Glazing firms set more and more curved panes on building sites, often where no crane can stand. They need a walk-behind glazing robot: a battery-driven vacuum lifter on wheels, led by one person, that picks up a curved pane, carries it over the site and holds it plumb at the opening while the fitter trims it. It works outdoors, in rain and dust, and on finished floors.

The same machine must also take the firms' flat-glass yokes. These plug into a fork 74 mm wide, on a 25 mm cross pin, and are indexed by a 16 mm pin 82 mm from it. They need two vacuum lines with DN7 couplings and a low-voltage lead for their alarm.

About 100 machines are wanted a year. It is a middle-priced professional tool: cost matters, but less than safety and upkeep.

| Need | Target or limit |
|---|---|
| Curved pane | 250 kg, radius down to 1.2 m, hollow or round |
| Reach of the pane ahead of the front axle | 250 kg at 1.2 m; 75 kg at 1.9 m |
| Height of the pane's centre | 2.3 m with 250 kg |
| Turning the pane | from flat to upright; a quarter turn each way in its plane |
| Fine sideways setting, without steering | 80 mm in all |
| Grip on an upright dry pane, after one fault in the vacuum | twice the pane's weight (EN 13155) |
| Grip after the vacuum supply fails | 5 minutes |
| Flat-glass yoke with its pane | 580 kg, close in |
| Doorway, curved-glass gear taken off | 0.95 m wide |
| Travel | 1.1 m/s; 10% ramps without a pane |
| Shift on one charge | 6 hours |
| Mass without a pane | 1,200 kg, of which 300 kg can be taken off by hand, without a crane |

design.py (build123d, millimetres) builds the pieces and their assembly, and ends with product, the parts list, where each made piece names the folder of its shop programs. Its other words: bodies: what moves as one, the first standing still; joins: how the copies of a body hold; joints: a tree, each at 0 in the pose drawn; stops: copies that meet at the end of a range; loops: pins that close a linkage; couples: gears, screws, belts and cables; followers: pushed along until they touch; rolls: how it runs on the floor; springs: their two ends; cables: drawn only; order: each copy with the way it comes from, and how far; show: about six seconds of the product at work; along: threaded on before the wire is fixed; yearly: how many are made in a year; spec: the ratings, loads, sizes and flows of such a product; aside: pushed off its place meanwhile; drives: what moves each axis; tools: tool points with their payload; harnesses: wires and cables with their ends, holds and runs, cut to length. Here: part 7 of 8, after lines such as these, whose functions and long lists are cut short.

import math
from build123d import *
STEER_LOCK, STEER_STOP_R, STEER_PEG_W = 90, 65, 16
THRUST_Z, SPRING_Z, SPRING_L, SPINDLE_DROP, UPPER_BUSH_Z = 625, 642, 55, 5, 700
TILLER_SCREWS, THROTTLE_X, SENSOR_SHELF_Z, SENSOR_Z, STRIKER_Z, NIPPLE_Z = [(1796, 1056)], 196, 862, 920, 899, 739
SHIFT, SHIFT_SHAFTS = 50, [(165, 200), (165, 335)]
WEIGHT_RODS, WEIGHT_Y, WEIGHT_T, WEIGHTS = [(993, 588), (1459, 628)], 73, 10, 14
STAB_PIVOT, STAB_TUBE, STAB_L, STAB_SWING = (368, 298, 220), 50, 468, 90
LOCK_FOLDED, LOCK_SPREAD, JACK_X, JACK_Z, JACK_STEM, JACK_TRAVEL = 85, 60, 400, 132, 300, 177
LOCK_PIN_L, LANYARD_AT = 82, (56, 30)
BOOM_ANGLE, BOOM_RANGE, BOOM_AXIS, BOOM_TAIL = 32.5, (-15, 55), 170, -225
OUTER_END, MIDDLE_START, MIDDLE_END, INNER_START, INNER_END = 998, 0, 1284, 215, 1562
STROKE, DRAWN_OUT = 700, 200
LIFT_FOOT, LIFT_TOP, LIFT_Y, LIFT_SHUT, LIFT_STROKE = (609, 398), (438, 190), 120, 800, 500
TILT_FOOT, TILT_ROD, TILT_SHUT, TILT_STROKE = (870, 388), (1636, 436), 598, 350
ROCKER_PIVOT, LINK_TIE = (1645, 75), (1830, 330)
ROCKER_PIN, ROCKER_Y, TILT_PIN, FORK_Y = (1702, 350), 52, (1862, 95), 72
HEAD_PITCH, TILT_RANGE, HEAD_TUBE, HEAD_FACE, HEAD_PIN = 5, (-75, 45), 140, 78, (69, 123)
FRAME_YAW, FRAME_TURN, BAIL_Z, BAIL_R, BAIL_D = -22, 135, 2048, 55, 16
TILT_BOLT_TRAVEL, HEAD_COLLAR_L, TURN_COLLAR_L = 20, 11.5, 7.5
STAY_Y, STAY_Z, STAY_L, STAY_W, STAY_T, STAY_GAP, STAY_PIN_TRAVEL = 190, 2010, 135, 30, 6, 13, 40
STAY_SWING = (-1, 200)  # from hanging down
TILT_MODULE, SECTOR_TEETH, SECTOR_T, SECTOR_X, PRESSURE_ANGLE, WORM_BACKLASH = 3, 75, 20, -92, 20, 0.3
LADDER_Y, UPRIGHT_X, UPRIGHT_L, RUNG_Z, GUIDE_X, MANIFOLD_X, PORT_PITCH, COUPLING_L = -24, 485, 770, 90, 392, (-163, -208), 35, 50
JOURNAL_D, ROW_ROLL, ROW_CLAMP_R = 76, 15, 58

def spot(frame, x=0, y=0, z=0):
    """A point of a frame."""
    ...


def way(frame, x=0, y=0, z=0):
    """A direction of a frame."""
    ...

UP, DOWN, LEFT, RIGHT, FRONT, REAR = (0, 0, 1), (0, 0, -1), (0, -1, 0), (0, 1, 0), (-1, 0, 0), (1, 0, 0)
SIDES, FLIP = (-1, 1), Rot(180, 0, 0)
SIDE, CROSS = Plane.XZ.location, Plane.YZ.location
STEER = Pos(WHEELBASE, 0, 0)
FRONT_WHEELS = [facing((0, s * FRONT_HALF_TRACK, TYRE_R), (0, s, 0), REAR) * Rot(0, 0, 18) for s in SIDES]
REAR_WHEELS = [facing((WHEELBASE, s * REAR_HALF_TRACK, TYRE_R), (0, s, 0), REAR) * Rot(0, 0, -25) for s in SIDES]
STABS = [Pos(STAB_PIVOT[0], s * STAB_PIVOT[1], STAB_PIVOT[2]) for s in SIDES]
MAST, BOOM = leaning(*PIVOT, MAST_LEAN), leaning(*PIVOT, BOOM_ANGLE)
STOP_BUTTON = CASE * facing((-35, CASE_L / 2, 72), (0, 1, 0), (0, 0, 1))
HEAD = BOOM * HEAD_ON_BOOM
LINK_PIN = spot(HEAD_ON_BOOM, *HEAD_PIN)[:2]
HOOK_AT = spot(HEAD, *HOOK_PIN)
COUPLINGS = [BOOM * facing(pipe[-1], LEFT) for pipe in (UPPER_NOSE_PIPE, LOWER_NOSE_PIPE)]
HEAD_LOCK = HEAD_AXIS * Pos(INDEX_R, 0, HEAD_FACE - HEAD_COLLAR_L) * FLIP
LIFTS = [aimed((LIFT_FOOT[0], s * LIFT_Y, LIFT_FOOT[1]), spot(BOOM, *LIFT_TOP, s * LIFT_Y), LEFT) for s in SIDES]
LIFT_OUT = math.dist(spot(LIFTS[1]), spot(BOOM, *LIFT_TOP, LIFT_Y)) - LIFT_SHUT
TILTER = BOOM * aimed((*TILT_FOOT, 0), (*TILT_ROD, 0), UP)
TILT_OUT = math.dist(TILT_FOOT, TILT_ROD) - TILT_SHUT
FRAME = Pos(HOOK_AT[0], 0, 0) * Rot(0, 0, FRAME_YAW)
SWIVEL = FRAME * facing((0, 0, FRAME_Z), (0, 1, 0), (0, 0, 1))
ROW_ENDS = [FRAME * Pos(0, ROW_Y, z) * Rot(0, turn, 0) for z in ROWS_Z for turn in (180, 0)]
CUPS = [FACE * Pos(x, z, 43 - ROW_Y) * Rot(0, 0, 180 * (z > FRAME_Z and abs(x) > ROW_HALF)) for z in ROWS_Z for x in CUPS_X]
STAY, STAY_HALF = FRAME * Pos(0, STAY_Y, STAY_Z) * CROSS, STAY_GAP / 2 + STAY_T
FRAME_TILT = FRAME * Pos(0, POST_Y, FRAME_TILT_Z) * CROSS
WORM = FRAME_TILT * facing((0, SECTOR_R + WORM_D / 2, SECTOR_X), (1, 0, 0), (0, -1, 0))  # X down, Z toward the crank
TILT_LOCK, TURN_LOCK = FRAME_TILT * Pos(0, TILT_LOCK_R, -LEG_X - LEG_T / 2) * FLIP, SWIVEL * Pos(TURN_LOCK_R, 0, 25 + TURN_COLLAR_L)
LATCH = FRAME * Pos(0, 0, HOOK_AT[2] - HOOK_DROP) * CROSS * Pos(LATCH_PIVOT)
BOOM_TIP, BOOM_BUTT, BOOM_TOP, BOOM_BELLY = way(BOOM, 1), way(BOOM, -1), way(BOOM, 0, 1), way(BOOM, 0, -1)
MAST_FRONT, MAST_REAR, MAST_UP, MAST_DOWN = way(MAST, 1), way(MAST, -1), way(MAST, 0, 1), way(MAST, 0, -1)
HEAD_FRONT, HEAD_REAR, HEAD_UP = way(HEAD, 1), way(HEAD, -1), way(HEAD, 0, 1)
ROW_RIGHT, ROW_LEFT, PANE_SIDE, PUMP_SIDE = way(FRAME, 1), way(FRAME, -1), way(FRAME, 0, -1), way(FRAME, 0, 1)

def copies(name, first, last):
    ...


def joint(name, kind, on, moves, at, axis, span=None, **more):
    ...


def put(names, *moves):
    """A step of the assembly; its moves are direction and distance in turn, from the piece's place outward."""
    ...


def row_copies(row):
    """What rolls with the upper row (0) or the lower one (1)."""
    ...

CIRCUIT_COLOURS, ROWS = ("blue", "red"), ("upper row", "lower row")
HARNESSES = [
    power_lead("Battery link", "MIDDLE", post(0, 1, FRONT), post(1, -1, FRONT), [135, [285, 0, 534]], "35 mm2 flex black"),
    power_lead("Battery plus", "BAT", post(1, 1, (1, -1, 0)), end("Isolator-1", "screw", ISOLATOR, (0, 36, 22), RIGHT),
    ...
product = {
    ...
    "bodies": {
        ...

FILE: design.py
        "middle": ["Button screw M5x10-25", "Lock nut M10-5", "Middle boom-1", "Middle sill-1", "Middle collar-1", "Middle collar-2",
            *copies("Slide button", 1, 3), *copies("Button shim", 1, 3), "Pad peg-1", "Pad peg-2", "Wide load pad-1", "Mouth peg-3", "Mouth peg-4",
            *copies("Slide pad", 4, 6), *copies("Pad shim", 4, 6), "Hex bolt M6x10-3", "Hex bolt M6x10-4", "Peg cover-2", "Button screw M6x8-3",
            "Button screw M6x8-4", "Button screw M6x14-5", "Telescope actuator housing-2", "Actuator end cap-2",
            "Trunnion actuator tube-1", "Telescope actuator rod-1", "Lower crosshead-1", "Shoulder screw 12x120-1", "Chain anchor clamp-1",
            "Trunnion block-1", "Trunnion cap-1", *copies("Button screw M6x18", 1, 12), "Shoulder screw 12x16-1", "Shoulder screw 12x16-2",
            "Narrow load pad-2", "Small chain end-1"],
        "inner": [*copies("Tie bridge", 14, 16), *copies("Button screw M5x10", 21, 24), "Lock nut M10-6", "Lock nut M10-8", "Pipe union-3",
            "Pipe union-4", *copies("Slide button", 4, 6), "Pad peg-3", "Pad peg-4", "Telescope actuator rod-2", "Inner boom-1", "Nose web-1",
            "Nose plate-1", "Nose plate-2", "Tilt foot clevis-1", "Rocker lug-1", "Rocker lug-2", "Fork plate-1", "Fork plate-2", "Fork boss-1",
            "Fork boss-2", "Nose deck-1", "Chain bracket-1", "Wrapped bush 25x20-1", "Wrapped bush 25x20-2", "Wrapped bush 16x8-1",
            "Wrapped bush 16x8-2", "Narrow load pad-1", "Upper crosshead-1", "Shoulder screw 12x100-1", "Shoulder screw 12x100-2", "Junction box-1",
            "Clamp stand-1", "Clamp stand-2", *copies("Pipe clamp half", 1, 6), "Upper nose pipe-1", "Lower nose pipe-1", "Hex bolt M6x70-1",
            "Hex bolt M6x70-2", "Hex bolt M6x35-1", "Quick coupling-1", "Quick coupling-2", "Chain end-1", *copies("Button shim", 4, 6)],

        "rockers": ["Lock nut M10-7", "Lock nut M12-3", "Shoulder screw 12x120-2", *copies("Thrust washer", 1, 2), *copies("Thin thrust washer", 1, 2),
            "Rocker-1", "Rocker-2",
            "Jam nut M12-1", "Jam nut M12-2", "Shoulder screw 16x12-1", "Shoulder screw 16x12-2", "Link spacer-1", "Shoulder screw 16x120-1"],
        "head": ["Wrapped bush 16x8-3", "Wrapped bush 16x8-4", "Head face plate-1", "Swivel hub-1", "Head tube-1", "Head lug-1", "Head lug-2",
            "Swivel bush-1", "Swivel bush-2", "Head lock collar-1", "Index plunger body-1", "Tilt pin-1", "Pin cap-1", "Pin cap-2", "Countersunk screw M10x25-1",
            "Countersunk screw M10x25-2", "Stay lug-1"],
        "yoke holder": ["Lock nut M12-4", "Head spindle-1", "Index disc-1", "Yoke plate-1", "Yoke plate-2", "Spindle washer-1", "Hex bolt M16x30-1",
            "Hook spacer-1", "Hook spacer-2", "Shoulder screw 16x90-1"],
        "head lock": ["Index plunger pin-1"],
        "links": ["Lock nut M12-2", "Wrapped bush 16x8-5", "Wrapped bush 16x8-6", "Link tie-1", "Arched link-1", "Arched link-2",
            "Shoulder screw 16x100-1"],
        "tilt actuator": ["Tilt actuator housing-1", "Tilt actuator tube-1"],
        "tilt rod": ["Tilt actuator rod-1", "Tilt crosshead-1"],
        "left jack": ["Jack foot-1", "Star knob-1"],
        "right jack": ["Jack foot-2", "Star knob-2"],
        "stay": ["Stay cheek-1", "Stay cheek-2", "Stay tie-1", "Shoulder screw 12x25-1", "Lock nut M10-9"],
        "stay pin": ["Stay pin-1"],
        "tilt crank": ["Tilt worm-1", "Worm shaft-1", "Tilt crank-1", "Worm pin-1", "Worm pin-2", *copies("Thrust washer", 3, 4)],
        "hanger": [*copies("Button screw M5x10", 30, 33), *copies("Cable gland", 15, 17), *copies("Gland nut", 16, 19), "Tilt bolt body-1",
            "Meter fuse block-1", *copies("Button screw M6x10", 5, 8), "Hanger top bar-1", "Hanger post-1", "Hanger post-2", "Hanger bottom bar-1",
            "Locking leg-1", "Hanger leg-1", "Bail stub-1", "Bail stub-2", "Bail-1", "Hanger gusset-1", "Hanger gusset-2", "Hanger strap-1",
            "Pump plate-1", "Hanger guard-1", "Hanger guard-2", "Tube plug-1", "Tube plug-2", "Frame pump-1", "Frame valve-1", "Check valve-1",
            "Check valve-2", "Vacuum switch-1", "Vacuum switch-2", "Frame gauge-1", "Frame gauge-2", "Vacuum box-1", "Charging socket-1",
            "Frame main switch-1", "Switch boot-1", "Frame battery-1", "Frame battery strap-1", "Frame battery stop-1", "Frame switch unit-1",
            *copies("Button screw M4x6", 1, 7), "Vacuum box lid-1", *copies("Button screw M5x30", 1, 4), "Hex bolt M10x45-1", "Hex bolt M10x45-2",
            *copies("Post cap", 1, 4), "Reserve port-1", "Reserve port-2", "Hose fitting-3", "Hose fitting-4", "Bail gusset-1", "Bail gusset-2",
            "Frame alarm-1", "Frame alarm nut-1", "Battery meter-1", "Stay arm-1", "Worm lug-1", "Worm lug-2", "Worm lug packer-1",
            *copies("Wrapped bush 16x8", 7, 8)],
        "bracket": ["Jam nut M12-3", "Jam nut M12-4", "Frame hub-1", *copies("Frame bearing outer ring", 1, 2), "Index plunger body-2", "Swivel plate-1",
            "Hub plate-1", "Tilt stop-1", "Tilt stop-2", "Tilt sector-1", "Turn lock collar-1",
            "Turn stop-1", "Tilt quadrant-1", "Tilt quadrant-2", "Shoulder screw 16x35-1", "Shoulder screw 16x35-2", "Rotary union housing-1"],
        "tilt lock": ["Tilt bolt pin-1"],
        "turn lock": ["Index plunger pin-2"],
        "ladder": [*copies("Frame bearing inner ring", 1, 2), "Frame spacer-1", "Vacuum filter-1", "Vacuum filter-2", "Port plug-1", "Port plug-2",
            "Hose fitting-5", "Hose fitting-6", *copies("Cup coupling", 1, 12), *copies("Coupling plug", 1, 12), *copies("Weld nut", 3, 6),
            "Spindle cover-1", *copies("Button screw M5x10", 34, 37), "Manifold prop-1", "Manifold prop-2", "Turn stop-2", "Rotation disc-1",
            "Frame spindle-1", "Ladder rung-1", "Ladder rung-2", "Ladder upright-1", "Ladder upright-2", "Ladder strut-1", "Hose guide-1",
            "Hose guide-2", "Handle post-1", "Handle pad-1", "Manifold foot-1", "Manifold foot-2",
            "Frame washer-1", "Frame nut-1", "Rotary union shaft-1", "Set screw M6x12-1", "Bow handle-1", "Cap screw M6x25-1", "Cap screw M6x25-2",
            "Manifold-1", "Manifold-2", *copies("Cap screw M6x35", 1, 4), *copies("Hose bridge", 3, 6), *copies("Sleeve arm", 1, 4),
            *copies("Row sleeve", 1, 4), *copies("Row bearing", 1, 4), *copies("Washer M8", 1, 4), *copies("Hex bolt M8x25", 1, 4),
            *copies("Hex bolt M10x25", 1, 4)],
        "upper row": [*row_copies(0), "Hose bridge-1", "Hose bridge-2"],
        "lower row": row_copies(1),
        "hook eye": ["Hook eye-1"],
        "hook": ["Hook-1"],
        "hook latch": ["Hook latch-1"],
    },
    # The welds are MAG fillet welds: stitched on thin sheet, and tight all round on the hanger's posts. Weld nuts are projection welded.
    # Paired lugs and plates are welded on a mandrel through their pilot holes, and are reamed in line afterwards
    # Each "crimp" is a cutting ring that the union's nut drives into the pipe
    "joins": [
        *[[name, "Tub floor-1", "weld"] for name in ["Mast-1", "Bulkhead-1", "Tub wall-1", "Tub wall-2"]],
        *[[name, "Mast-1", "weld"] for name in ["Pivot sleeve-1", "Mast cap-1", "Spine-1", "Rear beam-1", "Weight rod-1", "Charger plate-1",
            "Sensor shelf-1", "Sensor web-1"]],
        *[[name, "Spine-1", "weld"] for name in ["Bulkhead-1", "Battery tray-1", "Lift beam-1", *copies("Tie bridge", 1, 3)]],
        *[[name, "Bulkhead-1", "weld"] for name in ["Tub wall-1", "Tub wall-2", "Shift guide plate-1", "Shift guide plate-2", "Battery tray-1"]],
        *[[name, "Tub wall-1", "weld"] for name in ["Deck tab-1", "Deck tab-2", "Lower stabiliser lug-1", "Upper stabiliser lug-1",
            "Battery tray-1"]],
        *[[name, "Tub wall-2", "weld"] for name in ["Deck tab-3", "Deck tab-4", "Lower stabiliser lug-2", "Upper stabiliser lug-2",
            "Battery tray-1"]],
        ["Shift anchor-1", "Shift guide plate-1", "weld"],
        ["Shift bridge-1", "Shift anchor-1", "weld"],
        ["Upper stabiliser lug-1", "Stabiliser stop-1", "weld"],
        ["Upper stabiliser lug-1", "Stabiliser stop-2", "weld"],
        ["Upper stabiliser lug-2", "Stabiliser stop-3", "weld"],
        ["Upper stabiliser lug-2", "Stabiliser stop-4", "weld"],
        *[[name, "Battery tray-1", "weld"] for name in ["Battery box-1", "Battery box back-1"]],
        *[[name, "Battery box-1", "weld"] for name in ["Battery box back-1", "Small weld nut-1"]],
        *[[name, "Battery box back-1", "weld"] for name in copies("Small weld nut", 2, 4)],
        *[[name, "Lift beam-1", "weld"] for name in ["Lift beam cap-1", "Lift beam cap-2", *copies("Lift foot lug", 1, 4), "Tie bridge-4"]],
        *[[name, "Rear beam-1", "weld"] for name in ["Lifting eye plate-1", "Steering tube-1", "Steering peg-1", "Weight rod-2", "Tie bridge-5"]],
        *[[name, "Weight rod-1", "weld"] for name in ["Weight collar-1", "Weight collar-2"]],
        *[[name, "Weight rod-2", "weld"] for name in ["Weight collar-3", "Weight collar-4"]],
        *[[name, "Sensor shelf-1", "weld"] for name in ["Sensor web-1", "Sensor plate-1", "Tie bridge-6"]],
        ["Sensor plate-1", "Sensor web-1", "weld"],
        *[[name, "Carrier plate-1", "weld"] for name in ["Saddle plate-1", "Shift lug-1"]],
        ["Shift bridge-2", "Shift lug-1", "weld"],
        ["Saddle plate-2", "Carrier plate-2", "weld"],
        *[[name, "Hood-1", "weld"] for name in ["Hood side-1", "Hood side-2"]],
        *[[name, "Hood side-1", "weld"] for name in ["Fender-1", "Hood boss-1", "Hood boss-3"]],
        *[[name, "Hood side-2", "weld"] for name in ["Fender-2", "Hood boss-2", "Hood boss-4"]],
        *[[name, "Tiller block-1", "weld"] for name in ["Tiller plate-1", "Tiller plate-2"]],
        ["Tiller strip-1", "Tiller plate-1", "weld"],
        *[[name, "Tiller plate-2", "weld"] for name in ["Tiller strip-1", "Tie bridge-7", "Tie bridge-8"]],
        ["Steering stop plate-1", "Steering spindle-1", "weld"],
        ["Steering post-1", "Steering stop plate-1", "weld"],
        ["Rear axle-1", "Steering post-1", "weld"],
        *[[name, "Stabiliser arm-1", "weld"] for name in ["Stabiliser sleeve-1", "Stabiliser end-1", "Jack nut-1", "Jack plate-1"]],
        *[[name, "Stabiliser arm-2", "weld"] for name in ["Stabiliser sleeve-2", "Stabiliser end-2", "Jack nut-2", "Jack plate-2"]],
        *[[name, "Outer boom-1", "weld"] for name in ["Boom end plate-1", "Cheek packer-1", "Cheek packer-2", "Outer collar-1", "Outer collar-2",
            "Outer sill-1", "Lift bridge-1", *copies("Bridge web", 1, 4), "Tray foot-1", "Tie bridge-10", "Tie bridge-11", "Pipe bracket-1"]],
        ["Boom cheek-1", "Cheek packer-1", "weld"],
        ["Boom cheek-2", "Cheek packer-2", "weld"],
        *[[name, "Boom cheek-1", "weld"] for name in ["Long spacer-1", "Tie bridge-9"]],
        *[[name, "Boom cheek-2", "weld"] for name in ["Long spacer-2", "Pendant arm-1"]],
        *[[name, "Lift bridge-1", "weld"] for name in [*copies("Bridge web", 1, 4), *copies("Lift top lug", 1, 4), "Chain tray-1"]],
        ["Chain tray-1", "Tray foot-1", "weld"],
        ["Pendant holder-1", "Pendant arm-1", "weld"],
        *[[name, "Chain tray-1", "weld"] for name in ["Tie bridge-12", "Tie bridge-13"]],
        *[[name, "Pipe bracket-1", "weld"] for name in ["Upper boom pipe-1", "Lower boom pipe-1"]],
        *[[name, "Tail bracket-1", "weld"] for name in ["Outer boom-1", "Upper boom pipe-1", "Lower boom pipe-1"]],
        ["Pin keeper-1", "Boom pin-1", "weld"],
        *[[name, "Middle boom-1", "weld"] for name in ["Middle sill-1", "Middle collar-1", "Middle collar-2"]],
        *[[name, "Inner boom-1", "weld"] for name in ["Nose web-1", "Nose plate-1", "Nose plate-2"]],
        *[[name, "Nose web-1", "weld"] for name in ["Nose plate-1", "Nose plate-2", "Rocker lug-1", "Rocker lug-2", "Fork plate-1", "Fork plate-2",
            "Nose deck-1"]],
        *[[name, "Nose plate-1", "weld"] for name in ["Tilt foot clevis-1", "Chain bracket-1", "Tie bridge-15"]],
        ["Tilt foot clevis-1", "Nose plate-2", "weld"],
        ["Fork boss-1", "Fork plate-1", "weld"],
        ["Fork boss-2", "Fork plate-2", "weld"],
        ["Tie bridge-14", "Chain bracket-1", "weld"],
        ["Tie bridge-16", "Nose deck-1", "weld"],
        *[[name, "Head face plate-1", "weld"] for name in ["Swivel hub-1", "Head tube-1"]],
        *[[name, "Head tube-1", "weld"] for name in ["Head lug-1", "Head lug-2", "Stay lug-1"]],
        *[[name, "Head spindle-1", "weld"] for name in ["Index disc-1", "Yoke plate-1", "Yoke plate-2"]],
        *[[name, "Link tie-1", "weld"] for name in ["Arched link-1", "Arched link-2"]],
        ["Weld nut-1", "Deck cover-1", "weld"],
        ["Weld nut-2", "Deck cover-2", "weld"],
        *[[name, "Hanger top bar-1", "weld"] for name in ["Hanger post-1", "Hanger post-2", "Bail stub-1", "Bail stub-2", "Hanger gusset-1",
            "Hanger gusset-2", "Stay arm-1"]],
        *[[name, "Stay tie-1", "weld"] for name in ["Stay cheek-1", "Stay cheek-2"]],
        *[[name, "Hanger post-1", "weld"] for name in ["Hanger bottom bar-1", "Hanger gusset-1", "Hanger strap-1", "Pump plate-1", "Hanger guard-1",
            "Post cap-1", "Post cap-2", "Reserve port-1"]],
        *[[name, "Hanger post-2", "weld"] for name in ["Hanger bottom bar-1", "Hanger gusset-2", "Hanger strap-1", "Pump plate-1", "Hanger guard-2",
            "Post cap-3", "Post cap-4", "Reserve port-2"]],
        *[[name, "Hanger bottom bar-1", "weld"] for name in ["Locking leg-1", "Hanger leg-1", "Worm lug-1", "Worm lug packer-1"]],
        ["Worm lug-2", "Worm lug packer-1", "weld"],
        ["Bail-1", "Bail stub-1", "weld"],
        ["Bail-1", "Bail stub-2", "weld"],
        *[[f"Bail gusset-{k}", name, "weld"] for k in (1, 2) for name in (f"Bail stub-{k}", "Bail-1")],
        ["Hanger guard-2", "Hanger guard-1", "weld"],
        *[[name, "Swivel plate-1", "weld"] for name in ["Frame hub-1", "Turn stop-1", "Tilt quadrant-1", "Tilt quadrant-2", "Tilt sector-1"]],
        *[[name, "Hub plate-1", "weld"] for name in ["Frame hub-1", "Tilt quadrant-1", "Tilt quadrant-2", "Tilt sector-1"]],
        *[[f"Tilt stop-{k}", f"Tilt quadrant-{k}", "weld"] for k in (1, 2)],
        *[[name, "Rotation disc-1", "weld"] for name in ["Frame spindle-1", "Turn stop-2", "Ladder rung-1", "Ladder rung-2"]],
        *[[name, "Ladder rung-1", "weld"] for name in ["Ladder upright-1", "Ladder upright-2", "Ladder strut-1", "Hose guide-1", "Hose guide-2",
            "Manifold foot-1", *copies("Hose bridge", 3, 5)]],
        *[[name, "Ladder rung-2", "weld"] for name in ["Ladder upright-1", "Ladder upright-2", "Ladder strut-1", "Hose guide-1", "Hose guide-2",
            "Handle post-1", "Manifold foot-2", "Hose bridge-6"]],
        ["Handle pad-1", "Handle post-1", "weld"],
        *[[f"Manifold prop-{k}", f"Ladder rung-{k}", "weld"] for k in (1, 2)],
        *[[name, "Row tube-1", "weld"] for name in ["Row flange-1", "Row flange-2", *copies("Hose bridge", 1, 2)]],
        *[[name, "Row tube-2", "weld"] for name in ["Row flange-3", "Row flange-4"]],
        *[[f"{a}-{k}", f"{b}-{k}", "weld"] for k in range(1, 5)
          for a, b in (("Row bearing", "Sleeve arm"), ("Row sleeve", "Sleeve arm"), ("Arm flange", "Row arm"))],
        *[[f"Weld nut-{k + 2}", f"Row sleeve-{k}", "weld"] for k in range(1, 5)],
        *[[name, "Mast-1", "snap"] for name in copies("Mast grommet", 1, 3)],
        *[[name, "Shift guide plate-1", "press"] for name in ["Wrapped bush 40x20-1", "Wrapped bush 40x20-3"]],
        *[[name, "Shift guide plate-2", "press"] for name in ["Wrapped bush 40x20-2", "Wrapped bush 40x20-4"]],
        *[[name, "Pivot sleeve-1", "press"] for name in ["Wrapped bush 30x30-1", "Wrapped bush 30x30-2"]],
        *[[name, "Steering tube-1", "press"] for name in ["Wrapped bush 50x40-1", "Wrapped bush 30x30-3", "Lower steering seal-1",
            "Upper steering seal-1"]],
        ["Tiller pin-1", "Tiller block-1", "press"],
        *[[name, "Rear hub-1", "press"] for name in ["Hub bearing outer ring-1", "Hub bearing outer ring-2", "Hub cap-1"]],
        *[[name, "Rear hub-2", "press"] for name in ["Hub bearing outer ring-3", "Hub bearing outer ring-4", "Hub cap-2"]],
        *[[name, "Battery box back-1", "snap"] for name in copies("Grommet", 1, 3)],
        *[[name, "Control box-1", "press"] for name in copies("Board standoff", 1, 6)],
        ["Pipe union-1", "Upper boom pipe-1", "crimp"],
        ["Pipe union-2", "Lower boom pipe-1", "crimp"],
        ["Pendant-1", "Pendant holder-1", "magnet"],
        *[[name, "Middle boom-1", "press"] for name in [*copies("Slide button", 1, 3), "Pad peg-1", "Pad peg-2"]],
        ["Wide load pad-1", "Pad peg-1", "press"],
        ["Wide load pad-1", "Pad peg-2", "press"],
        ["Trunnion cap-1", "Trunnion actuator tube-1", "clamp"],
        ["Wrapped bush 25x20-1", "Fork plate-1", "press"],
        ["Wrapped bush 25x20-2", "Fork plate-2", "press"],
        ["Wrapped bush 16x8-1", "Rocker lug-1", "press"],
        ["Wrapped bush 16x8-2", "Rocker lug-2", "press"],
        *[[name, "Inner boom-1", "press"] for name in [*copies("Slide button", 4, 6), "Pad peg-3", "Pad peg-4"]],
        ["Narrow load pad-1", "Pad peg-3", "press"],
        ["Narrow load pad-1", "Pad peg-4", "press"],
        ["Wrapped bush 16x8-3", "Head lug-1", "press"],
        ["Wrapped bush 16x8-4", "Head lug-2", "press"],
        *[[name, "Swivel hub-1", "press"] for name in ["Swivel bush-1", "Swivel bush-2"]],
        ["Wrapped bush 16x8-5", "Arched link-1", "press"],
        ["Wrapped bush 16x8-6", "Arched link-2", "press"],
        *[[name, "Pipe clamp half-1", "clamp"] for name in ["Upper nose pipe-1", "Lower nose pipe-1"]],
        *[[name, "Pipe clamp half-2", "clamp"] for name in ["Upper nose pipe-1", "Lower nose pipe-1"]],
        *[[name, "Pipe clamp half-3", "clamp"] for name in ["Upper nose pipe-1", "Lower nose pipe-1"]],
        *[[name, "Upper nose pipe-1", "crimp"] for name in ["Pipe union-3", "Quick coupling-1"]],
        *[[name, "Lower nose pipe-1", "crimp"] for name in ["Pipe union-4", "Quick coupling-2"]],
        ["Lid gasket-1", "Control box lid-1", "glue"],
        ["Thrust bearing housing washer-1", "Spring seat-1", "press"],
        ["Battery meter-1", "Vacuum box lid-1", "glue"],
        ["Tube plug-1", "Bail stub-1", "press"],
        ["Tube plug-2", "Bail stub-2", "press"],
        *[[f"Wrapped bush 16x8-{k + 6}", f"Worm lug-{k}", "press"] for k in (1, 2)],
        *[[f"Worm pin-{k}", name, "press"] for k, hub in enumerate(("Tilt worm-1", "Tilt crank-1"), 1) for name in (hub, "Worm shaft-1")],
        *[[name, "Frame hub-1", "press"] for name in copies("Frame bearing outer ring", 1, 2)],
        *[[f"Vacuum filter-{k}", f"Ladder rung-{k}", "press"] for k in (1, 2)],
    ],
    "joints": [
        joint("side shift", "slide", "chassis", "carrier", spot(SIDE, *SHIFT_SHAFTS[0]), RIGHT, [-SHIFT, SHIFT]),
        joint("rear spring", "slide", "chassis", "spring seat", spot(STEER, z=SPRING_Z - 3), DOWN, [0, SPINDLE_DROP], holds_by="load"),
        joint("steering", "hinge", "spring seat", "steering", spot(STEER, z=THRUST_Z + 5.5), UP, [-STEER_LOCK, STEER_LOCK], holds_by="hand"),
        joint("overload switch", "slide", "chassis", "switch plunger", spot(STEER, z=SENSOR_Z), DOWN, [-3, 3]),
        *[entry for k, side in enumerate(("left", "right")) for entry in (
            joint(f"{side} drive", "hinge", "carrier", f"{side} front wheel", spot(FRONT_WHEELS[k]), RIGHT),
            joint(f"{side} rear wheel", "hinge", "steering", f"{side} rear wheel", spot(REAR_WHEELS[k]), RIGHT),
            joint(f"{side} lock pin", "slide", "chassis", f"{side} lock pin", spot(STABS[k], LOCK_FOLDED, 0, 30), UP, [0, LOCK_PIN_L + 1], loose=True),
            joint(f"{side} stabiliser", "hinge", "chassis", f"{side} stabiliser", spot(STABS[k]), (DOWN, UP)[k], [0, STAB_SWING]),
            joint(f"{side} inner roller", "hinge", f"{side} stabiliser", f"{side} inner roller", spot(STABS[k], STAB_L + 32), REAR),
            joint(f"{side} outer roller", "hinge", f"{side} stabiliser", f"{side} outer roller", spot(STABS[k], STAB_L + 72), REAR),
            joint(f"{side} jack", "screw", f"{side} stabiliser", f"{side} jack", spot(STABS[k], JACK_X), DOWN, [0, 360 * JACK_TRAVEL / 2], pitch=2),
            joint(f"{side} lift foot", "hinge", "chassis", f"{side} lift actuator", spot(LIFTS[k]), RIGHT, [-9, 7]),
            joint(f"{side} lift stroke", "slide", f"{side} lift actuator", f"{side} lift rod", spot(LIFTS[k], LIFT_SHUT - 40), way(LIFTS[k], 1),
                  [-LIFT_OUT, LIFT_STROKE - LIFT_OUT]))],
        joint("stop button", "slide", "chassis", "stop button", spot(STOP_BUTTON, z=10), MAST_DOWN, [0, 5]),
        joint("lift", "hinge", "chassis", "boom", spot(BOOM), RIGHT, [angle - BOOM_ANGLE for angle in BOOM_RANGE]),
        joint("first telescope", "slide", "boom", "middle", spot(BOOM, OUTER_END, BOOM_AXIS), BOOM_TIP, [-DRAWN_OUT, STROKE - DRAWN_OUT]),
        joint("second telescope", "slide", "middle", "inner", spot(BOOM, MIDDLE_END, BOOM_AXIS), BOOM_TIP, [-DRAWN_OUT, STROKE - DRAWN_OUT]),
        joint("tilt", "hinge", "inner", "head", spot(HEAD), RIGHT, TILT_RANGE),
        joint("rocker", "hinge", "inner", "rockers", spot(BOOM, *ROCKER_PIVOT), RIGHT, [-30, 28]),
        joint("link", "hinge", "rockers", "links", spot(BOOM, *ROCKER_PIN), RIGHT, [-60, 30]),
        joint("tilt foot", "hinge", "inner", "tilt actuator", spot(TILTER), RIGHT, [-5, 1]),
        joint("tilt stroke", "slide", "tilt actuator", "tilt rod", spot(TILTER, TILT_SHUT - 40), way(TILTER, 1), [-TILT_OUT, TILT_STROKE - TILT_OUT]),
        joint("head lock", "slide", "head", "head lock", spot(HEAD_LOCK), HEAD_REAR, [0, 8]),
        joint("head rotation", "hinge", "head", "yoke holder", spot(HEAD, HEAD_FACE), HEAD_FRONT, after={"head lock": 8},
              holds_by=["Index plunger pin-1", "Index disc-1"]),
        joint("hook swing", "hinge", "yoke holder", "hook eye", HOOK_AT, RIGHT, slack=True),
        joint("hook swivel", "hinge", "hook eye", "hook", spot(Pos(HOOK_AT), z=-36), UP, holds_by="hand"),
        joint("hook latch", "hinge", "hook", "hook latch", spot(LATCH), ROW_RIGHT, [0, 95], holds_by=["Hook latch-1", "Hook-1"]),
        joint("bail", "hinge", "hook", "hanger", spot(FRAME, z=BAIL_Z + BAIL_R), ROW_RIGHT, slack=True),
        # For a pane the hook is swivelled forward, and the stay is swung up by half a turn and pinned to the head's lug.
        joint("stay", "hinge", "hanger", "stay", spot(STAY), ROW_RIGHT, STAY_SWING, holds_by="hand"),
        joint("stay pin", "slide", "stay", "stay pin", spot(STAY, 0, -STAY_L), ROW_LEFT, [0, STAY_PIN_TRAVEL], loose=True),
        joint("tilt lock", "slide", "hanger", "tilt lock", spot(TILT_LOCK), ROW_LEFT, [0, TILT_BOLT_TRAVEL]),
        joint("frame tilt", "hinge", "hanger", "bracket", spot(FRAME_TILT), ROW_RIGHT, [0, 90], after={"tilt lock": TILT_BOLT_TRAVEL},
              holds_by=["Tilt bolt pin-1", "Tilt quadrant-1"]),
        joint("tilt crank", "hinge", "hanger", "tilt crank", spot(WORM), PUMP_SIDE, [0, 90 * SECTOR_TEETH], after={"tilt lock": TILT_BOLT_TRAVEL}),
        joint("turn lock", "slide", "bracket", "turn lock", spot(TURN_LOCK), PUMP_SIDE, [0, 8]),
        joint("frame rotation", "hinge", "bracket", "ladder", spot(SWIVEL, z=35), PUMP_SIDE, [-FRAME_TURN, FRAME_TURN], after={"turn lock": 8},
              holds_by=["Index plunger pin-2", "Rotation disc-1"]),
        *[joint(f"{row} roll", "hinge", "ladder", row, spot(ROW_ENDS[2 * k], UPRIGHT_X), ROW_RIGHT, [-ROW_ROLL, ROW_ROLL],
                holds_by=[f"Row flange-{2 * k + 1}", f"Sleeve arm-{2 * k + 1}"]) for k, row in enumerate(ROWS)],
    ],
    "loops": [
        {"between": ["left lift rod", "boom"], "at": spot(BOOM, *LIFT_TOP, -LIFT_Y), "axis": RIGHT},
        {"between": ["right lift rod", "boom"], "at": spot(BOOM, *LIFT_TOP, LIFT_Y), "axis": RIGHT},
        {"between": ["links", "head"], "at": spot(BOOM, *LINK_PIN), "axis": RIGHT},
        {"between": ["tilt rod", "rockers"], "at": spot(BOOM, *TILT_ROD), "axis": RIGHT},
    ],
    "couples": [{"follows": "frame tilt", "drive": "tilt crank", "ratio": 1 / SECTOR_TEETH, "between": ["Tilt sector-1", "Tilt worm-1"]}],
    "stops": [
        *[{"joint": "steering", "at": s * STEER_LOCK, "between": ["Steering stop plate-1", "Steering peg-1"]} for s in SIDES],
        *[{"joint": f"{side} stabiliser", "at": at, "between": [f"Stabiliser arm-{k + 1}", f"Stabiliser stop-{2 * k + n}"]}
          for k, side in enumerate(("left", "right")) for n, at in ((1, 0), (2, STAB_SWING))],
        *[{"joint": "stay", "at": at, "between": ["Stay tie-1", "Stay arm-1"]} for at in STAY_SWING],
        {"joint": "frame tilt", "at": 0, "between": ["Tilt stop-1", "Locking leg-1"]},
        {"joint": "frame tilt", "at": 90, "between": ["Tilt quadrant-1", "Hex bolt M10x45-1"]},
        *[{"joint": "frame rotation", "at": s * FRAME_TURN, "between": ["Turn stop-1", "Turn stop-2"]} for s in SIDES],
        *[{"joint": f"{row} roll", "at": s * ROW_ROLL, "between": [f"Row flange-{2 * k + 1}", f"Hex bolt M8x25-{2 * k + 1}"]}
          for k, row in enumerate(ROWS) for s in SIDES],
    ],
    "followers": [{"joint": "overload switch", "between": ["Overload switch plunger-1", "Hex bolt M8x30-1"], "toward": 1}],
    "springs": [{"copy": "Overload spring-1", "from": ["spring seat", spot(STEER, z=SPRING_Z)], "to": ["chassis", spot(STEER, z=SPRING_Z + SPRING_L)]}],
    "rolls": {"along": FRONT, "wheels": [["left drive", "Tyre-1"], ["right drive", "Tyre-2"], ["left rear wheel", "Tyre-3"],
        ["right rear wheel", "Tyre-4"]]},
    # The motor gives its 1200 W at 1485 rpm: 7.7 N m. Through 27:1 at 96% that is 200 N m at the axle, and 600 at three times the current.
    # The spring brake's 20 N m on the motor's shaft hold 540 N m at the axle.
    # Both lift actuators push, and the left one is named for the two. Their arm is 0.45 m with the boom level, as rated, and 0.25 m at the top
    # The tilt is rated as drawn, on an effective arm of 0.177 m; that falls to 0.066 m with the head right down
    "drives": [
        {"joint": "left drive", "by": ["Transaxle housing-1", "Half shaft-1"], "rated": 100, "peak": 300, "speed": 330, "brake": True},
        {"joint": "right drive", "by": ["Transaxle housing-1", "Half shaft-2"], "rated": 100, "peak": 300, "speed": 330, "brake": True},
        {"joint": "side shift", "by": ["Shift actuator rod-1", "Shift actuator tube-1"], "rated": 7000, "peak": 9000, "speed": 10, "brake": True},
        {"joint": "lift", "by": ["Lift actuator tube-1", "Lift actuator rod-1"], "rated": 18000, "peak": 23000, "speed": 0.5, "brake": True},
        {"joint": "first telescope", "by": ["Telescope actuator tube-1", "Telescope actuator rod-1"], "rated": 10000, "peak": 13000, "speed": 6,
            "brake": True},
        {"joint": "second telescope", "by": ["Trunnion actuator tube-1", "Telescope actuator rod-2"], "rated": 10000, "peak": 13000, "speed": 6,
            "brake": True},
        {"joint": "tilt", "by": ["Tilt actuator tube-1", "Tilt actuator rod-1"], "rated": 3540, "peak": 4500, "speed": 1.3, "brake": True},
    ],
    "harnesses": HARNESSES,
    # The strap that ties the dust plugs of the two quick couplings together, the cord by which the hanging frame is steadied,
    # the tilt bolt's pull cord, hung up in a hank, and the lanyards of the lock pins
    "cables": [{"d": 5, "finish": "black rubber", "through": [["inner", spot(place, z=60), way(place, z=-s)] for s, place in zip(SIDES, COUPLINGS)]},
               {"d": 4, "finish": "green plastic", "through": [["ladder", spot(FRAME, x, LADDER_Y, z), along]
                   for x, z, along in ((22, 960, DOWN), (95, 870, ROW_RIGHT), (170, 960, UP), (20, 1040, ROW_LEFT))]},
               {"d": 4, "finish": "red plastic", "through": [["tilt lock", spot(TILT_LOCK, 0, y, z), way(TILT_LOCK, s)]
                   for y, z, s in ((-10, 60, 1), (45, 60, -1), (-13, 52, 1), (50, 50, -1), (-13, 44, 1))]},
               *[{"d": 2, "finish": "stainless steel", "through": [[f"{side} lock pin", spot(stab, LOCK_FOLDED - 11, 0, 46), FRONT],
                   ["chassis", spot(stab, 0, -s * LANYARD_AT[1], 62), (0, -s, 0)], ["chassis", spot(stab, LANYARD_AT[0], -s * LANYARD_AT[1], 38), DOWN]]}
                 for s, side, stab in zip(SIDES, ("left", "right"), STABS)]],
    # Load chart: a pane of 250 kg up to 1.35 m ahead of the axle, 200 kg at 1.5 m and 85 kg at the full 2.15 m. Beyond it the rear wheels carry
    # less than 170 kg, and the overload switch stops every motion that adds to the moment, with 2.2 kN m still in hand against tipping.
    # With the boom steep the switch passes more, and the board's limit on the lift rods' force ends the chart instead.
    # A cup pulls 1500 N at -0.6 bar and 1700 N at the alarm's -0.68 bar. With a friction of 0.5, the six of one circuit then hold 5.1 kN
    # upright, twice the pane's weight. With the four end cups unplugged for a short pane, eight cups take 170 kg.
    "tools": [{"on": "Suction cup-3", "at": spot(CUPS[2], z=25), "payload_kg": 250}],
    "order": [
        put(["Tub floor-1"]),
        put(["Mast-1"], RIGHT, 300),
        put(["Pivot sleeve-1"], RIGHT, 140),
        put(["Mast cap-1"], MAST_UP, 20),
        put(["Spine-1"], LEFT, 120),
        put(["Bulkhead-1"], FRONT, 30),
        put(["Tub wall-1", "Tub wall-2"], UP, 340),
        put(copies("Deck tab", 1, 4), UP, 20),
        put(["Shift guide plate-1", "Shift guide plate-2"], LEFT, 420),
        put(["Shift anchor-1"], UP, 20),
        put(["Shift bridge-1"], UP, 20),
        put(["Lower stabiliser lug-1", "Lower stabiliser lug-2"], UP, 130),
        put(["Stabiliser stop-1"], LEFT, 20),
        put(["Stabiliser stop-2", "Stabiliser stop-4"], REAR, 90),
        put(["Stabiliser stop-3"], RIGHT, 20),
        put(["Upper stabiliser lug-1", "Upper stabiliser lug-2"], UP, 70),
        put(["Battery tray-1"], UP, 20),
        put(["Battery box-1"], UP, 20),
        put(["Battery box back-1"], UP, 280),
        put(["Small weld nut-1", "Small weld nut-2"], UP, 40),
        put(["Small weld nut-3", "Small weld nut-4"], UP, 240),
        put(["Lift beam-1"], UP, 20),
        put(["Lift beam cap-1"], RIGHT, 20),
        put(["Lift beam cap-2"], LEFT, 20),
        put(["Lift foot lug-1", "Lift foot lug-2"], LEFT, 90),
        put(["Lift foot lug-3"], RIGHT, 50),
        put(["Lift foot lug-4"], UP, 20),
        put(["Rear beam-1"], LEFT, 120),
        put(["Lifting eye plate-1"], REAR, 20),
        put(["Steering tube-1"], DOWN, 230),
        put(["Steering peg-1"], RIGHT, 100),
        put(["Weight rod-1", "Weight rod-2"], RIGHT, 290),
        put(["Weight collar-1", "Weight collar-3"], RIGHT, 170),
        put(["Weight collar-2", "Weight collar-4"], LEFT, 170),
        put(["Charger plate-1"], RIGHT, 170),
        put(["Sensor shelf-1"], RIGHT, 120),
        put(["Sensor web-1"], LEFT, 50),
        put(["Sensor plate-1"], REAR, 80),
        put(["Tie bridge-1"], REAR, 40, RIGHT, 50, FRONT, 90),
        put(["Tie bridge-2"], RIGHT, 10, REAR, 160, UP, 320),
        put(["Tie bridge-3", "Tie bridge-4"], UP, 40),
        put(["Tie bridge-5"], LEFT, 30),
        put(["Tie bridge-6"], RIGHT, 40),
        {"put": ["Mast grommet-1"], "from": LEFT, "travel": 15},
        {"put": ["Mast grommet-2"], "from": MAST_FRONT, "travel": 15},
        {"put": ["Mast grommet-3"], "from": MAST_REAR, "travel": 15},
        put(copies("Wrapped bush 40x20", 1, 4), LEFT, 40),
        put(["Wrapped bush 30x30-1", "Wrapped bush 30x30-2"], RIGHT, 140),
        put(["Shift shaft-1", "Shift shaft-2"], LEFT, 390),
        put(["Shift actuator housing-1", "Shift actuator tube-1", "Shift actuator rod-1"], LEFT, 50),
        {"group": "left carrier side", "steps": [
            put(["Carrier plate-1"]),
            put(["Saddle plate-1"], UP, 190),
            put(["Shift lug-1"], UP, 100),
            put(["Shift bridge-2"], UP, 20),
        ]},
        put(["@left carrier side"], LEFT, 50),
        {"group": "right carrier side", "steps": [
            put(["Carrier plate-2"]),
            put(["Saddle plate-2"], UP, 190),
        ]},
        put(["@right carrier side"], RIGHT, 30),
        put(["End washer-1", "End washer-3"], RIGHT, 20),
        put(["End washer-2", "End washer-4"], LEFT, 20),
        put(["Hex bolt M12x25-1", "Hex bolt M12x25-3"], RIGHT, 40),
        put(["Hex bolt M12x25-2", "Hex bolt M12x25-4"], LEFT, 40),
        put(["Shoulder screw 12x40-1", "Shoulder screw 12x40-2"], UP, 70),
        put(["Transaxle housing-1", "Drive motor and brake-1", "Half shaft-1", "Half shaft-2"], FRONT, 180),
        put(copies("Hex bolt M10x30", 1, 4), DOWN, 50),
        {"group": "hood", "steps": [
            put(["Hood-1"]),
            put(["Hood side-1", "Hood side-2"], LEFT, 490),
            put(["Fender-1"], RIGHT, 20),
            put(["Fender-2"], LEFT, 20),
            put(copies("Hood boss", 1, 4), REAR, 130),
        ]},
        put(["@hood"], UP, 150),
        put(["Button screw M8x25-1", "Button screw M8x25-3"], RIGHT, 40),
        put(["Button screw M8x25-2", "Button screw M8x25-4"], LEFT, 40),
        put(["Rim-1", "Tyre-1"], LEFT, 110),
        put(["Rim-2", "Tyre-2"], RIGHT, 110),
        put(copies("Hex bolt M12x20", 1, 4), LEFT, 40),
        put(copies("Hex bolt M12x20", 5, 8), RIGHT, 40),
        # Both bushes are drawn in with a threaded rod through the tube
        put(["Wrapped bush 50x40-1"], DOWN, 60),
        put(["Wrapped bush 30x30-3"], UP, 60, LEFT, 100),
        put(["Lower steering seal-1"], DOWN, 20),
        put(["Upper steering seal-1"], UP, 20, LEFT, 100),
        put(["Grease nipple-1"], LEFT, 30),
        put(["Steering collar-1"], RIGHT, 80),

        {"group": "tiller", "steps": [
            put(["Tiller block-1"]),
            put(["Tiller plate-1"], RIGHT, 20),
            put(["Tiller plate-2"], LEFT, 20),
            put(["Tiller strip-1"], UP, 280),
            put(["Tie bridge-7"], (0.625, 0.0, -0.781), 60),
            put(["Tie bridge-8"], (0.514, 0.0, -0.857), 60),
        ]},
        put(["@tiller"], UP, 8, REAR, 10, LEFT, 120),
        {"group": "steering spindle", "steps": [
            put(["Steering spindle-1"]),
            put(["Steering stop plate-1"], DOWN, 40),
            put(["Steering post-1"], DOWN, 30),
            put(["Rear axle-1"], LEFT, 210),
            put(["Thrust bearing shaft washer-1", "Thrust bearing balls-1"], UP, 350),
            # The bearing comes apart: its housing washer is pressed in at the bench, with the seat's back on the anvil, so the balls take no force
            {"group": "spring seat", "steps": [
                put(["Spring seat-1"]),
                put(["Thrust bearing housing washer-1"], DOWN, 20),
            ]},
            put(["@spring seat"], UP, 340),
            put(["Overload spring-1"], UP, 320),
        ]},
        put(["@steering spindle"], DOWN, 400),
        put(["Tiller pin-1"], LEFT, 100),
        put(["Tiller head-1", "Tiller grip-1", "Tiller grip-2", "Throttle-1", "Throttle-2", "Belly button-1", "Tiller button-1", "Tiller button-2"],
            REAR, 90),
        put(["Button screw M8x20-1"], RIGHT, 40),
        put(["Button screw M8x20-2"], LEFT, 40),
        {"group": "striker", "steps": [
            put(["Hex bolt M8x30-1"]),
            put(["Jam nut M8-1"], DOWN, 30),
        ]},
        put(["@striker"], UP, 120),
        put(["Overload switch-1", "Overload switch plunger-1"], UP, 80),
        put(["Button screw M5x10-1", "Button screw M5x10-2"], REAR, 15, UP, 170),
        {"group": "left rear hub", "steps": [
            put(["Rear hub-1"]),
            put(["Hub bearing outer ring-1", "Hub bearing inner ring-1"], RIGHT, 30),
            put(["Hub spacer-1"], LEFT, 20),
            put(["Hub bearing outer ring-2", "Hub bearing inner ring-2"], LEFT, 40),
        ]},
        put(["@left rear hub"], LEFT, 120),
        {"group": "right rear hub", "steps": [
            put(["Rear hub-2"]),
            put(["Hub bearing outer ring-3", "Hub bearing inner ring-3"], LEFT, 30),
            put(["Hub spacer-2"], RIGHT, 20),
            put(["Hub bearing outer ring-4", "Hub bearing inner ring-4"], RIGHT, 40),
        ]},
        put(["@right rear hub"], RIGHT, 120),
        put(["Axle washer-1"], LEFT, 40),
        put(["Axle washer-2"], RIGHT, 40),
        put(["Lock nut M16-1"], LEFT, 40),
        put(["Lock nut M16-2"], RIGHT, 40),
        put(["Hub cap-1"], LEFT, 20),
        put(["Hub cap-2"], RIGHT, 20),
        put(["Rim-3", "Tyre-3"], LEFT, 130),
        put(["Rim-4", "Tyre-4"], RIGHT, 130),
        put(copies("Hex bolt M12x20", 9, 12), LEFT, 40),
        put(copies("Hex bolt M12x20", 13, 16), RIGHT, 40),
        {"group": "left stabiliser", "steps": [
            put(["Stabiliser arm-1"]),
            put(["Stabiliser sleeve-1"], UP, 70),
            put(["Stabiliser end-1"], REAR, 20),
            put(["Jack nut-1"], DOWN, 70),
            put(["Jack plate-1"], UP, 20),
        ]},
        put(["@left stabiliser"], LEFT, 80),
        {"group": "right stabiliser", "steps": [
            put(["Stabiliser arm-2"]),
            put(["Stabiliser sleeve-2"], UP, 70),
            put(["Stabiliser end-2"], REAR, 20),
            put(["Jack nut-2"], DOWN, 70),
            put(["Jack plate-2"], UP, 20),
        ]},
        put(["@right stabiliser"], RIGHT, 80),
        put(["Shoulder screw 20x60-1", "Shoulder screw 20x60-2"], DOWN, 100),
        put(["Jam nut M16-1"], UP, 15, LEFT, 90),
        put(["Jam nut M16-2"], UP, 15, RIGHT, 90),
        put(["Lock pin-1", "Lock pin-2"], UP, LOCK_PIN_L + 5),
        put(["Stabiliser roller-1"], REAR, 20),
        put(["Stabiliser roller-2", "Stabiliser roller-3"], REAR, 20),
        put(["Stabiliser roller-4"], REAR, 20),
        put(["Shoulder screw 16x70-1", "Shoulder screw 16x70-2"], REAR, 110),
        put(["Traction controller-1"], UP, 20),
        put(["Contactor-1"], UP, 20),
        put(["Fuse holder-1", "Pump fuse holder-1"], FRONT, 25, UP, 260),
        put(["Vacuum pump-1", "Vacuum pump-2"], UP, 20),
        put(copies("Button screw M5x10", 3, 14), UP, 90),
        put(copies("Grommet", 1, 3), REAR, 30),
        put(["Isolator-1"], REAR, 20),
        put(["Button screw M5x12-1", "Button screw M5x12-2"], REAR, 30),
        put(["Battery-1", "Battery-2"], UP, 20),
        put(["Battery rod-1"], UP, 30),
        put(["Battery clamp-1"], UP, 40),
        put(["Lock nut M8-1"], UP, 30),
        put(copies("Hex bolt M8x12", 1, 4), UP, 30),
        {"group": "control box", "steps": [
            put(["Control box-1"]),
            put(copies("Board standoff", 1, 6), RIGHT, 20),
            put(["Control board-1"], RIGHT, 20),
            put(copies("Button screw M4x8", 1, 6), RIGHT, 30),
            put(copies("Cable gland", 1, 8), MAST_DOWN, 30),
            put(copies("Cable gland", 9, 12), MAST_UP, 30),
            put(["Cable gland-13", "Cable gland-14"], MAST_DOWN, 30),
            put(["Pendant socket-1"], MAST_FRONT, 30),
            put(copies("Gland nut", 1, 8), MAST_UP, 10, RIGHT, 100),
            put(copies("Gland nut", 9, 12), MAST_DOWN, 10, RIGHT, 140),
            put(["Gland nut-13", "Gland nut-14"], MAST_UP, 20, RIGHT, 140),
            put(["Gland nut-15"], MAST_REAR, 12, RIGHT, 80),
            put(["Emergency stop body-1", "Emergency stop button-1"], MAST_UP, 60),
            put(["Emergency stop nut-1"], MAST_DOWN, 51, RIGHT, 100),
        ]},
        put(["@control box"], RIGHT, 20),
        put(copies("Lid pillar", 1, 4), RIGHT, 20),
        put(copies("Button screw M4x16", 1, 4), LEFT, 30),
        put(["Charger-1"], LEFT, 20),
        put(["Mains plug-1"], LEFT, 20),
        put(copies("Button screw M5x10", 15, 18), LEFT, 70),
        {"group": "gauge block", "steps": [
            put(["Gauge block-1"]),
            put(["Hose fitting-1", "Hose fitting-2"], MAST_FRONT, 20),
            put(["Hose end-1", "Hose end-2"], MAST_UP, 20),
        ]},
        put(["@gauge block"], MAST_REAR, 50, LEFT, 130),
        put(["Cap screw M6x30-1", "Cap screw M6x30-2"], MAST_REAR, 35, LEFT, 90),
        put(["Vacuum gauge-1"], MAST_REAR, 10, LEFT, 80),
        put(["Vacuum gauge-2"], MAST_REAR, 10, RIGHT, 80),
        {"group": "outer boom", "steps": [
            put(["Outer boom-1"]),
            put(["Boom end plate-1"], BOOM_BUTT, 20),
            put(["Cheek packer-1"], LEFT, 20),
            put(["Cheek packer-2"], RIGHT, 20),
            put(["Boom cheek-1"], LEFT, 20),
            put(["Boom cheek-2"], RIGHT, 20),
            put(["Long spacer-1", "Long spacer-2"], BOOM_BUTT, 230),
            put(["Outer collar-1"], LEFT, 20),
            put(["Outer collar-2"], RIGHT, 20),
            put(["Outer sill-1"], BOOM_BELLY, 20),
            put(["Lift bridge-1"], BOOM_TOP, 20),
            put(["Bridge web-1", "Bridge web-3"], BOOM_BUTT, 660),
            put(["Bridge web-2"], LEFT, 110),
            put(["Bridge web-4"], RIGHT, 110),
            put(["Lift top lug-1"], LEFT, 30),
            put(["Lift top lug-2"], BOOM_BELLY, 40),
            put(["Lift top lug-3", "Lift top lug-4"], RIGHT, 70),
            put(["Tray foot-1"], BOOM_TIP, 270),
            put(["Chain tray-1"], RIGHT, 300),
            put(["Pendant arm-1"], RIGHT, 20),
            put(["Pendant holder-1"], (0.998, 0.0, 0.061), 30),
            put(copies("Tie bridge", 9, 11), BOOM_BELLY, 70),
            put(["Tie bridge-12", "Tie bridge-13"], RIGHT, 70),
            put(["Pipe bracket-1"], LEFT, 20),
            put(["Upper boom pipe-1"], BOOM_BUTT, 50),
            put(["Lower boom pipe-1"], BOOM_BUTT, 50),
            put(["Tail bracket-1"], BOOM_BUTT, 110),
        ]},
        put(["@outer boom"], BOOM_TOP, 130),
        {"group": "boom pin", "steps": [
            put(["Boom pin-1"]),
            put(["Pin keeper-1"], RIGHT, 170),
        ]},
        put(["@boom pin"], LEFT, 160),
        put(["Hex bolt M8x16-1"], LEFT, 30),
        put(["Lift actuator housing-1", "Lift actuator tube-1", "Lift actuator rod-1"], (0.975, 0.0, -0.221), 105, LEFT, 150),
        put(["Lift actuator housing-2", "Lift actuator tube-2", "Lift actuator rod-2"], (0.975, 0.0, -0.221), 96, RIGHT, 150),
        put(["Lock nut M10-1"], BOOM_TIP, 25, FRONT, 50, LEFT, 290),
        put(["Lock nut M10-2"], BOOM_TIP, 25, RIGHT, 160, UP, 300),
        put(["Lock nut M10-3", "Lock nut M10-4"], BOOM_TIP, 60),
        put(["Shoulder screw 12x50-1", "Shoulder screw 12x50-4"], RIGHT, 80),
        put(["Shoulder screw 12x50-2", "Shoulder screw 12x50-3"], LEFT, 80),
        put(["Release valve-1"], BOOM_BUTT, 80, UP, 700),
        put(["Button screw M5x10-19"], BOOM_TOP, 17, REAR, 140),
        put(["Button screw M5x10-20"], BOOM_TOP, 30),
        put(["Pipe union-1", "Pipe union-2"], BOOM_TIP, 55, LEFT, 100),
        put(["Pendant-1"], (-0.061, 0.0, 0.998), 220),
        {"group": "middle boom", "steps": [
            put(["Middle boom-1"]),
            put(["Middle sill-1"], BOOM_BELLY, 20),
            put(["Middle collar-1"], LEFT, 20),
            put(["Middle collar-2"], RIGHT, 20),
            put(["Button shim-1"], BOOM_BELLY, 20),
            put(["Slide button-1"], BOOM_BELLY, 20),
            put(["Button shim-2"], LEFT, 20),
            put(["Slide button-2"], LEFT, 20),
            put(["Button shim-3"], RIGHT, 20),
            put(["Slide button-3"], RIGHT, 20),
            put(["Pad peg-1", "Pad peg-2"], BOOM_TOP, 20),
            put(["Wide load pad-1"], BOOM_TOP, 20),
        ]},
        put(["@middle boom"], BOOM_TIP, 1030),
        put(["Wide load pad-2"], BOOM_TIP, 211, LEFT, 120),
        {"group": "outer pad 1", "steps": [
            put(["Slide pad-1"]),
            put(["Pad shim-1"], BOOM_TOP, 20),
        ]},
        put(["@outer pad 1"], BOOM_TIP, 360),
        {"group": "outer pad 2", "steps": [
            put(["Slide pad-2"]),
            put(["Pad shim-2"], LEFT, 20),
        ]},
        put(["@outer pad 2"], BOOM_TIP, 220, LEFT, 60),
        {"group": "outer pad 3", "steps": [
            put(["Slide pad-3"]),
            put(["Pad shim-3"], RIGHT, 20),
        ]},
        put(["@outer pad 3"], BOOM_TIP, 220, RIGHT, 60),
        put(["Mouth peg-1", "Mouth peg-2"], BOOM_BELLY, 30),
        put(["Peg cover-1"], BOOM_BELLY, 20),
        put(["Hex bolt M6x10-1", "Hex bolt M6x10-2"], BOOM_BELLY, 30),
        put(["Button screw M6x8-1", "Button screw M6x8-2"], BOOM_TOP, 30),
        put(["Button screw M6x14-1", "Button screw M6x14-2"], LEFT, 30),
        put(["Button screw M6x14-3", "Button screw M6x14-4"], RIGHT, 30),
        put(["Telescope actuator housing-1", "Telescope actuator tube-1", "Actuator end cap-1", "Telescope actuator rod-1"], BOOM_TIP, 40),
        put(["Telescope foot bolt-1"], RIGHT, 180),
        put(["Lock nut M12-1"], LEFT, 40),
        put(["Actuator strap-1"], BOOM_BELLY, 90),
        put(["Button screw M5x8-1", "Button screw M5x8-2"], BOOM_BELLY, 30),
        put(["Lower crosshead-1"], BOOM_TIP, 60),
        put(["Shoulder screw 12x120-1"], LEFT, 150),
        put(["Lock nut M10-5"], RIGHT, 30),
        {"group": "upper actuator", "steps": [
            put(["Telescope actuator housing-2", "Trunnion actuator tube-1", "Actuator end cap-2", "Telescope actuator rod-2"]),
            put(["Chain anchor clamp-1"], BOOM_TIP, 690),
            put(["Button screw M6x14-5"], RIGHT, 30),
            put(["Trunnion block-1"], BOOM_BELLY, 60),
            put(["Trunnion cap-1"], BOOM_TOP, 20),
            put(copies("Button screw M6x18", 1, 8), BOOM_TOP, 40),
        ]},
        put(["@upper actuator"], BOOM_TOP, 20),
        put(["Shoulder screw 12x16-1"], LEFT, 40),
        put(["Shoulder screw 12x16-2"], RIGHT, 40),
        {"group": "inner boom", "steps": [
            put(["Inner boom-1"]),
            put(["Nose web-1"], BOOM_TIP, 20),
            put(["Nose plate-1"], LEFT, 50),
            put(["Nose plate-2"], RIGHT, 50),
            put(["Tilt foot clevis-1"], BOOM_TIP, 580),
            put(["Rocker lug-1", "Rocker lug-2"], RIGHT, 140),
            put(["Fork plate-1"], LEFT, 20),
            put(["Fork plate-2"], RIGHT, 20),
            put(["Fork boss-1"], LEFT, 20),
            put(["Fork boss-2"], RIGHT, 20),
            put(["Nose deck-1"], (0.233, 0.0, 0.972), 20),
            put(["Chain bracket-1"], BOOM_TOP, 70),
            put(["Tie bridge-14"], LEFT, 50),
            put(["Tie bridge-15"], BOOM_TOP, 40),
            put(["Tie bridge-16"], (0.233, 0.0, 0.972), 20),
            put(["Wrapped bush 25x20-1", "Wrapped bush 25x20-2"], RIGHT, 40),
            put(["Wrapped bush 16x8-1"], RIGHT, 15, FRONT, 260),
            put(["Wrapped bush 16x8-2"], LEFT, 15, FRONT, 260),
            put(["Button shim-4"], BOOM_BELLY, 20),
            put(["Slide button-4"], BOOM_BELLY, 20),
            put(["Button shim-5"], LEFT, 20),
            put(["Slide button-5"], LEFT, 20),
            put(["Button shim-6"], RIGHT, 20),
            put(["Slide button-6"], RIGHT, 20),
            put(["Pad peg-3", "Pad peg-4"], BOOM_TOP, 20),
            put(["Narrow load pad-1"], BOOM_TOP, 20),
        ]},
        put(["@inner boom"], BOOM_TIP, 1090),
        put(["Narrow load pad-2"], BOOM_TIP, 244, BOOM_BELLY, 120),
        {"group": "middle pad 1", "steps": [
            put(["Slide pad-4"]),
            put(["Pad shim-4"], BOOM_TOP, 20),
        ]},
        put(["@middle pad 1"], BOOM_TIP, 311, BOOM_TOP, 230),
        {"group": "middle pad 2", "steps": [
            put(["Slide pad-5"]),
            put(["Pad shim-5"], LEFT, 20),
        ]},
        put(["@middle pad 2"], BOOM_TIP, 224, LEFT, 70),
        {"group": "middle pad 3", "steps": [
            put(["Slide pad-6"]),
            put(["Pad shim-6"], RIGHT, 20),
        ]},
        put(["@middle pad 3"], BOOM_TIP, 224, RIGHT, 70),
        put(["Mouth peg-3", "Mouth peg-4"], BOOM_BELLY, 30),
        put(["Peg cover-2"], BOOM_BELLY, 12, BOOM_BUTT, 70, LEFT, 120),
        put(["Hex bolt M6x10-3", "Hex bolt M6x10-4"], BOOM_BELLY, 13, BOOM_BUTT, 70, LEFT, 120),
        put(["Button screw M6x8-3", "Button screw M6x8-4"], BOOM_TOP, 44, BOOM_TIP, 360),
        put(["Button screw M6x18-9", "Button screw M6x18-10"], LEFT, 30),
        put(["Button screw M6x18-11", "Button screw M6x18-12"], RIGHT, 30),
        put(["Upper crosshead-1"], BOOM_TIP, 100),
        put(["Shoulder screw 12x100-1"], LEFT, 130),
        put(["Lock nut M10-6"], RIGHT, 30),
        put(["Junction box-1"], (0.233, 0.0, 0.972), 20),
        put(["Button screw M5x10-21", "Button screw M5x10-22"], (0.233, 0.0, 0.972), 70),
        put(["Thin thrust washer-1", "Thin thrust washer-2"], BOOM_BELLY, 60),
        put(["Rocker-1", "Rocker-2"], BOOM_TOP, 60),
        put(["Jam nut M12-1", "Jam nut M12-2"], BOOM_BELLY, 50),
        put(["Shoulder screw 16x12-1"], RIGHT, 35, FRONT, 260),
        put(["Shoulder screw 16x12-2"], LEFT, 35, FRONT, 260),
        {"group": "head", "steps": [
            put(["Head face plate-1"]),
            put(["Swivel hub-1"], HEAD_FRONT, 70),
            put(["Head tube-1"], HEAD_REAR, 20),
            put(["Head lug-1", "Head lug-2"], RIGHT, 120),
            put(["Stay lug-1"], way(HEAD, 0, -1), 20),
            put(["Wrapped bush 16x8-3", "Wrapped bush 16x8-4"], RIGHT, 30),
            put(["Swivel bush-1"], HEAD_REAR, 40),
            put(["Swivel bush-2"], HEAD_FRONT, 40),
            {"group": "yoke holder", "steps": [
                put(["Head spindle-1"]),
                put(["Index disc-1"], HEAD_REAR, 80),
                put(["Yoke plate-1", "Yoke plate-2"], RIGHT, 130),
            ]},
            put(["@yoke holder"], HEAD_FRONT, 80),
            put(["Spindle washer-1"], HEAD_REAR, 20),
            put(["Hex bolt M16x30-1"], HEAD_REAR, 50),
            put(["Head lock collar-1"], HEAD_REAR, 20),
            put(["Index plunger body-1", "Index plunger pin-1"], HEAD_REAR, 30),
        ]},
        put(["@head"], HEAD_FRONT, 20),
        put(["Tilt pin-1"], RIGHT, 200),
        put(["Pin cap-1"], LEFT, 20),
        put(["Pin cap-2"], RIGHT, 20),
        put(["Countersunk screw M10x25-1"], LEFT, 40),
        put(["Countersunk screw M10x25-2"], RIGHT, 40),
        {"group": "links", "steps": [
            put(["Link tie-1"]),
            put(["Arched link-1"], LEFT, 20),
            put(["Arched link-2"], RIGHT, 20),
            put(["Wrapped bush 16x8-5", "Wrapped bush 16x8-6"], RIGHT, 20),
        ]},
        put(["@links"], BOOM_TOP, 20),
        put(["Shoulder screw 16x100-1"], LEFT, 130),
        put(["Lock nut M12-2"], RIGHT, 30),
        put(["Thrust washer-1", "Thrust washer-2"], BOOM_TOP, 130),
        put(["Link spacer-1"], BOOM_TOP, 60),
        put(["Shoulder screw 16x120-1"], LEFT, 150),
        put(["Lock nut M12-3"], RIGHT, 30),
        put(["Tilt actuator housing-1", "Tilt actuator tube-1", "Tilt actuator rod-1"], (0.589, 0.0, 0.808), 70),
        put(["Tilt crosshead-1"], (-0.808, 0.0, 0.589), 120),
        put(["Shoulder screw 12x120-2"], LEFT, 150),
        put(["Lock nut M10-7"], RIGHT, 30),
        put(["Shoulder screw 12x100-2"], LEFT, 130),
        put(["Lock nut M10-8"], RIGHT, 30),
        put(["Clamp stand-1", "Clamp stand-2"], LEFT, 20),
        put(copies("Pipe clamp half", 1, 3), LEFT, 20),
        put(["Upper nose pipe-1"], LEFT, 20),
        put(["Lower nose pipe-1"], LEFT, 20),
        put(copies("Pipe clamp half", 4, 6), LEFT, 20),
        put(["Hex bolt M6x70-1", "Hex bolt M6x70-2"], LEFT, 90),
        put(["Hex bolt M6x35-1"], LEFT, 50),
        put(["Pipe union-3", "Pipe union-4"], BOOM_BUTT, 15, LEFT, 60),
        put(["Quick coupling-1", "Quick coupling-2"], BOOM_BELLY, 30),
        put(["Energy chain-1", "Chain end-1"], BOOM_TOP, 140),
        put(["Button screw M5x10-23", "Button screw M5x10-24"], BOOM_TOP, 60),
        put(["Small energy chain-1", "Small chain end-1"], BOOM_TOP, 20, BOOM_BUTT, 160, REAR, 840),
        put(["Button screw M5x10-25"], BOOM_TIP, 15, LEFT, 110),
        put(["Hex bolt M5x6-1"], BOOM_BELLY, 20),
        put(["Hex bolt M5x6-2"], BOOM_BELLY, 8, LEFT, 110),
        {"group": "control box lid", "steps": [
            put(["Control box lid-1"]),
            put(["Lid gasket-1"], LEFT, 20),
        ]},
        {"put": ["@control box lid"], "from": RIGHT, "travel": 20},
        put(copies("Button screw M4x8", 7, 10), RIGHT, 20),
        put(["Battery lid-1"], UP, 25, LEFT, 700),
        put(["Thumb screw-1"], FRONT, 30),
        put(["Thumb screw-2"], REAR, 15, UP, 100),
        {"group": "left deck cover", "steps": [
            put(["Deck cover-1"]),
            put(["Weld nut-1"], LEFT, 90),
        ]},
        put(["@left deck cover"], UP, 10, LEFT, 360),
        {"group": "right deck cover", "steps": [
            put(["Deck cover-2"]),
            put(["Weld nut-2"], LEFT, 200),
        ]},
        put(["@right deck cover"], UP, 10, RIGHT, 360),
        put(["Button screw M6x10-1", "Button screw M6x10-2", "Button screw M6x10-4"], UP, 30),
        put(["Button screw M6x10-3"], UP, 15, LEFT, 600),
        put(["Yoke handle-1", "Yoke handle-2"], UP, 30),
        put(["Cable hood-1"], UP, 10, LEFT, 200),
        put(["Cable hood-2"], UP, 10, RIGHT, 200),
        put(copies("Button screw M5x10", 26, 29), UP, 30),
        put(["Jack foot-1", "Jack foot-2"], DOWN, 220),
        put(["Star knob-1", "Star knob-2"], UP, 30),
        *[put([f"Weight-{2 * k + n}"], out, 10 + (WEIGHTS - k) * WEIGHT_T) for k in range(WEIGHTS) for n, out in ((1, RIGHT), (2, LEFT))],
        put(["End washer-5", "End washer-7"], RIGHT, 20),
        put(["End washer-6", "End washer-8"], LEFT, 20),
        put(["Button screw M12x30-1", "Button screw M12x30-3"], RIGHT, 50),
        put(["Button screw M12x30-2", "Button screw M12x30-4"], LEFT, 50),
        {"group": "vacuum frame", "steps": [
            put(["Hanger top bar-1"]),
            put(["Hanger post-1"], ROW_LEFT, 20),
            put(["Hanger post-2"], ROW_RIGHT, 20),
            put(["Post cap-1", "Post cap-3"], DOWN, 20),
            put(["Post cap-2", "Post cap-4"], UP, 20),
            put(["Reserve port-1", "Reserve port-2"], PANE_SIDE, 50),
            put(["Hanger bottom bar-1"], PUMP_SIDE, 50),
            put(["Locking leg-1", "Hanger leg-1"], PUMP_SIDE, 40),
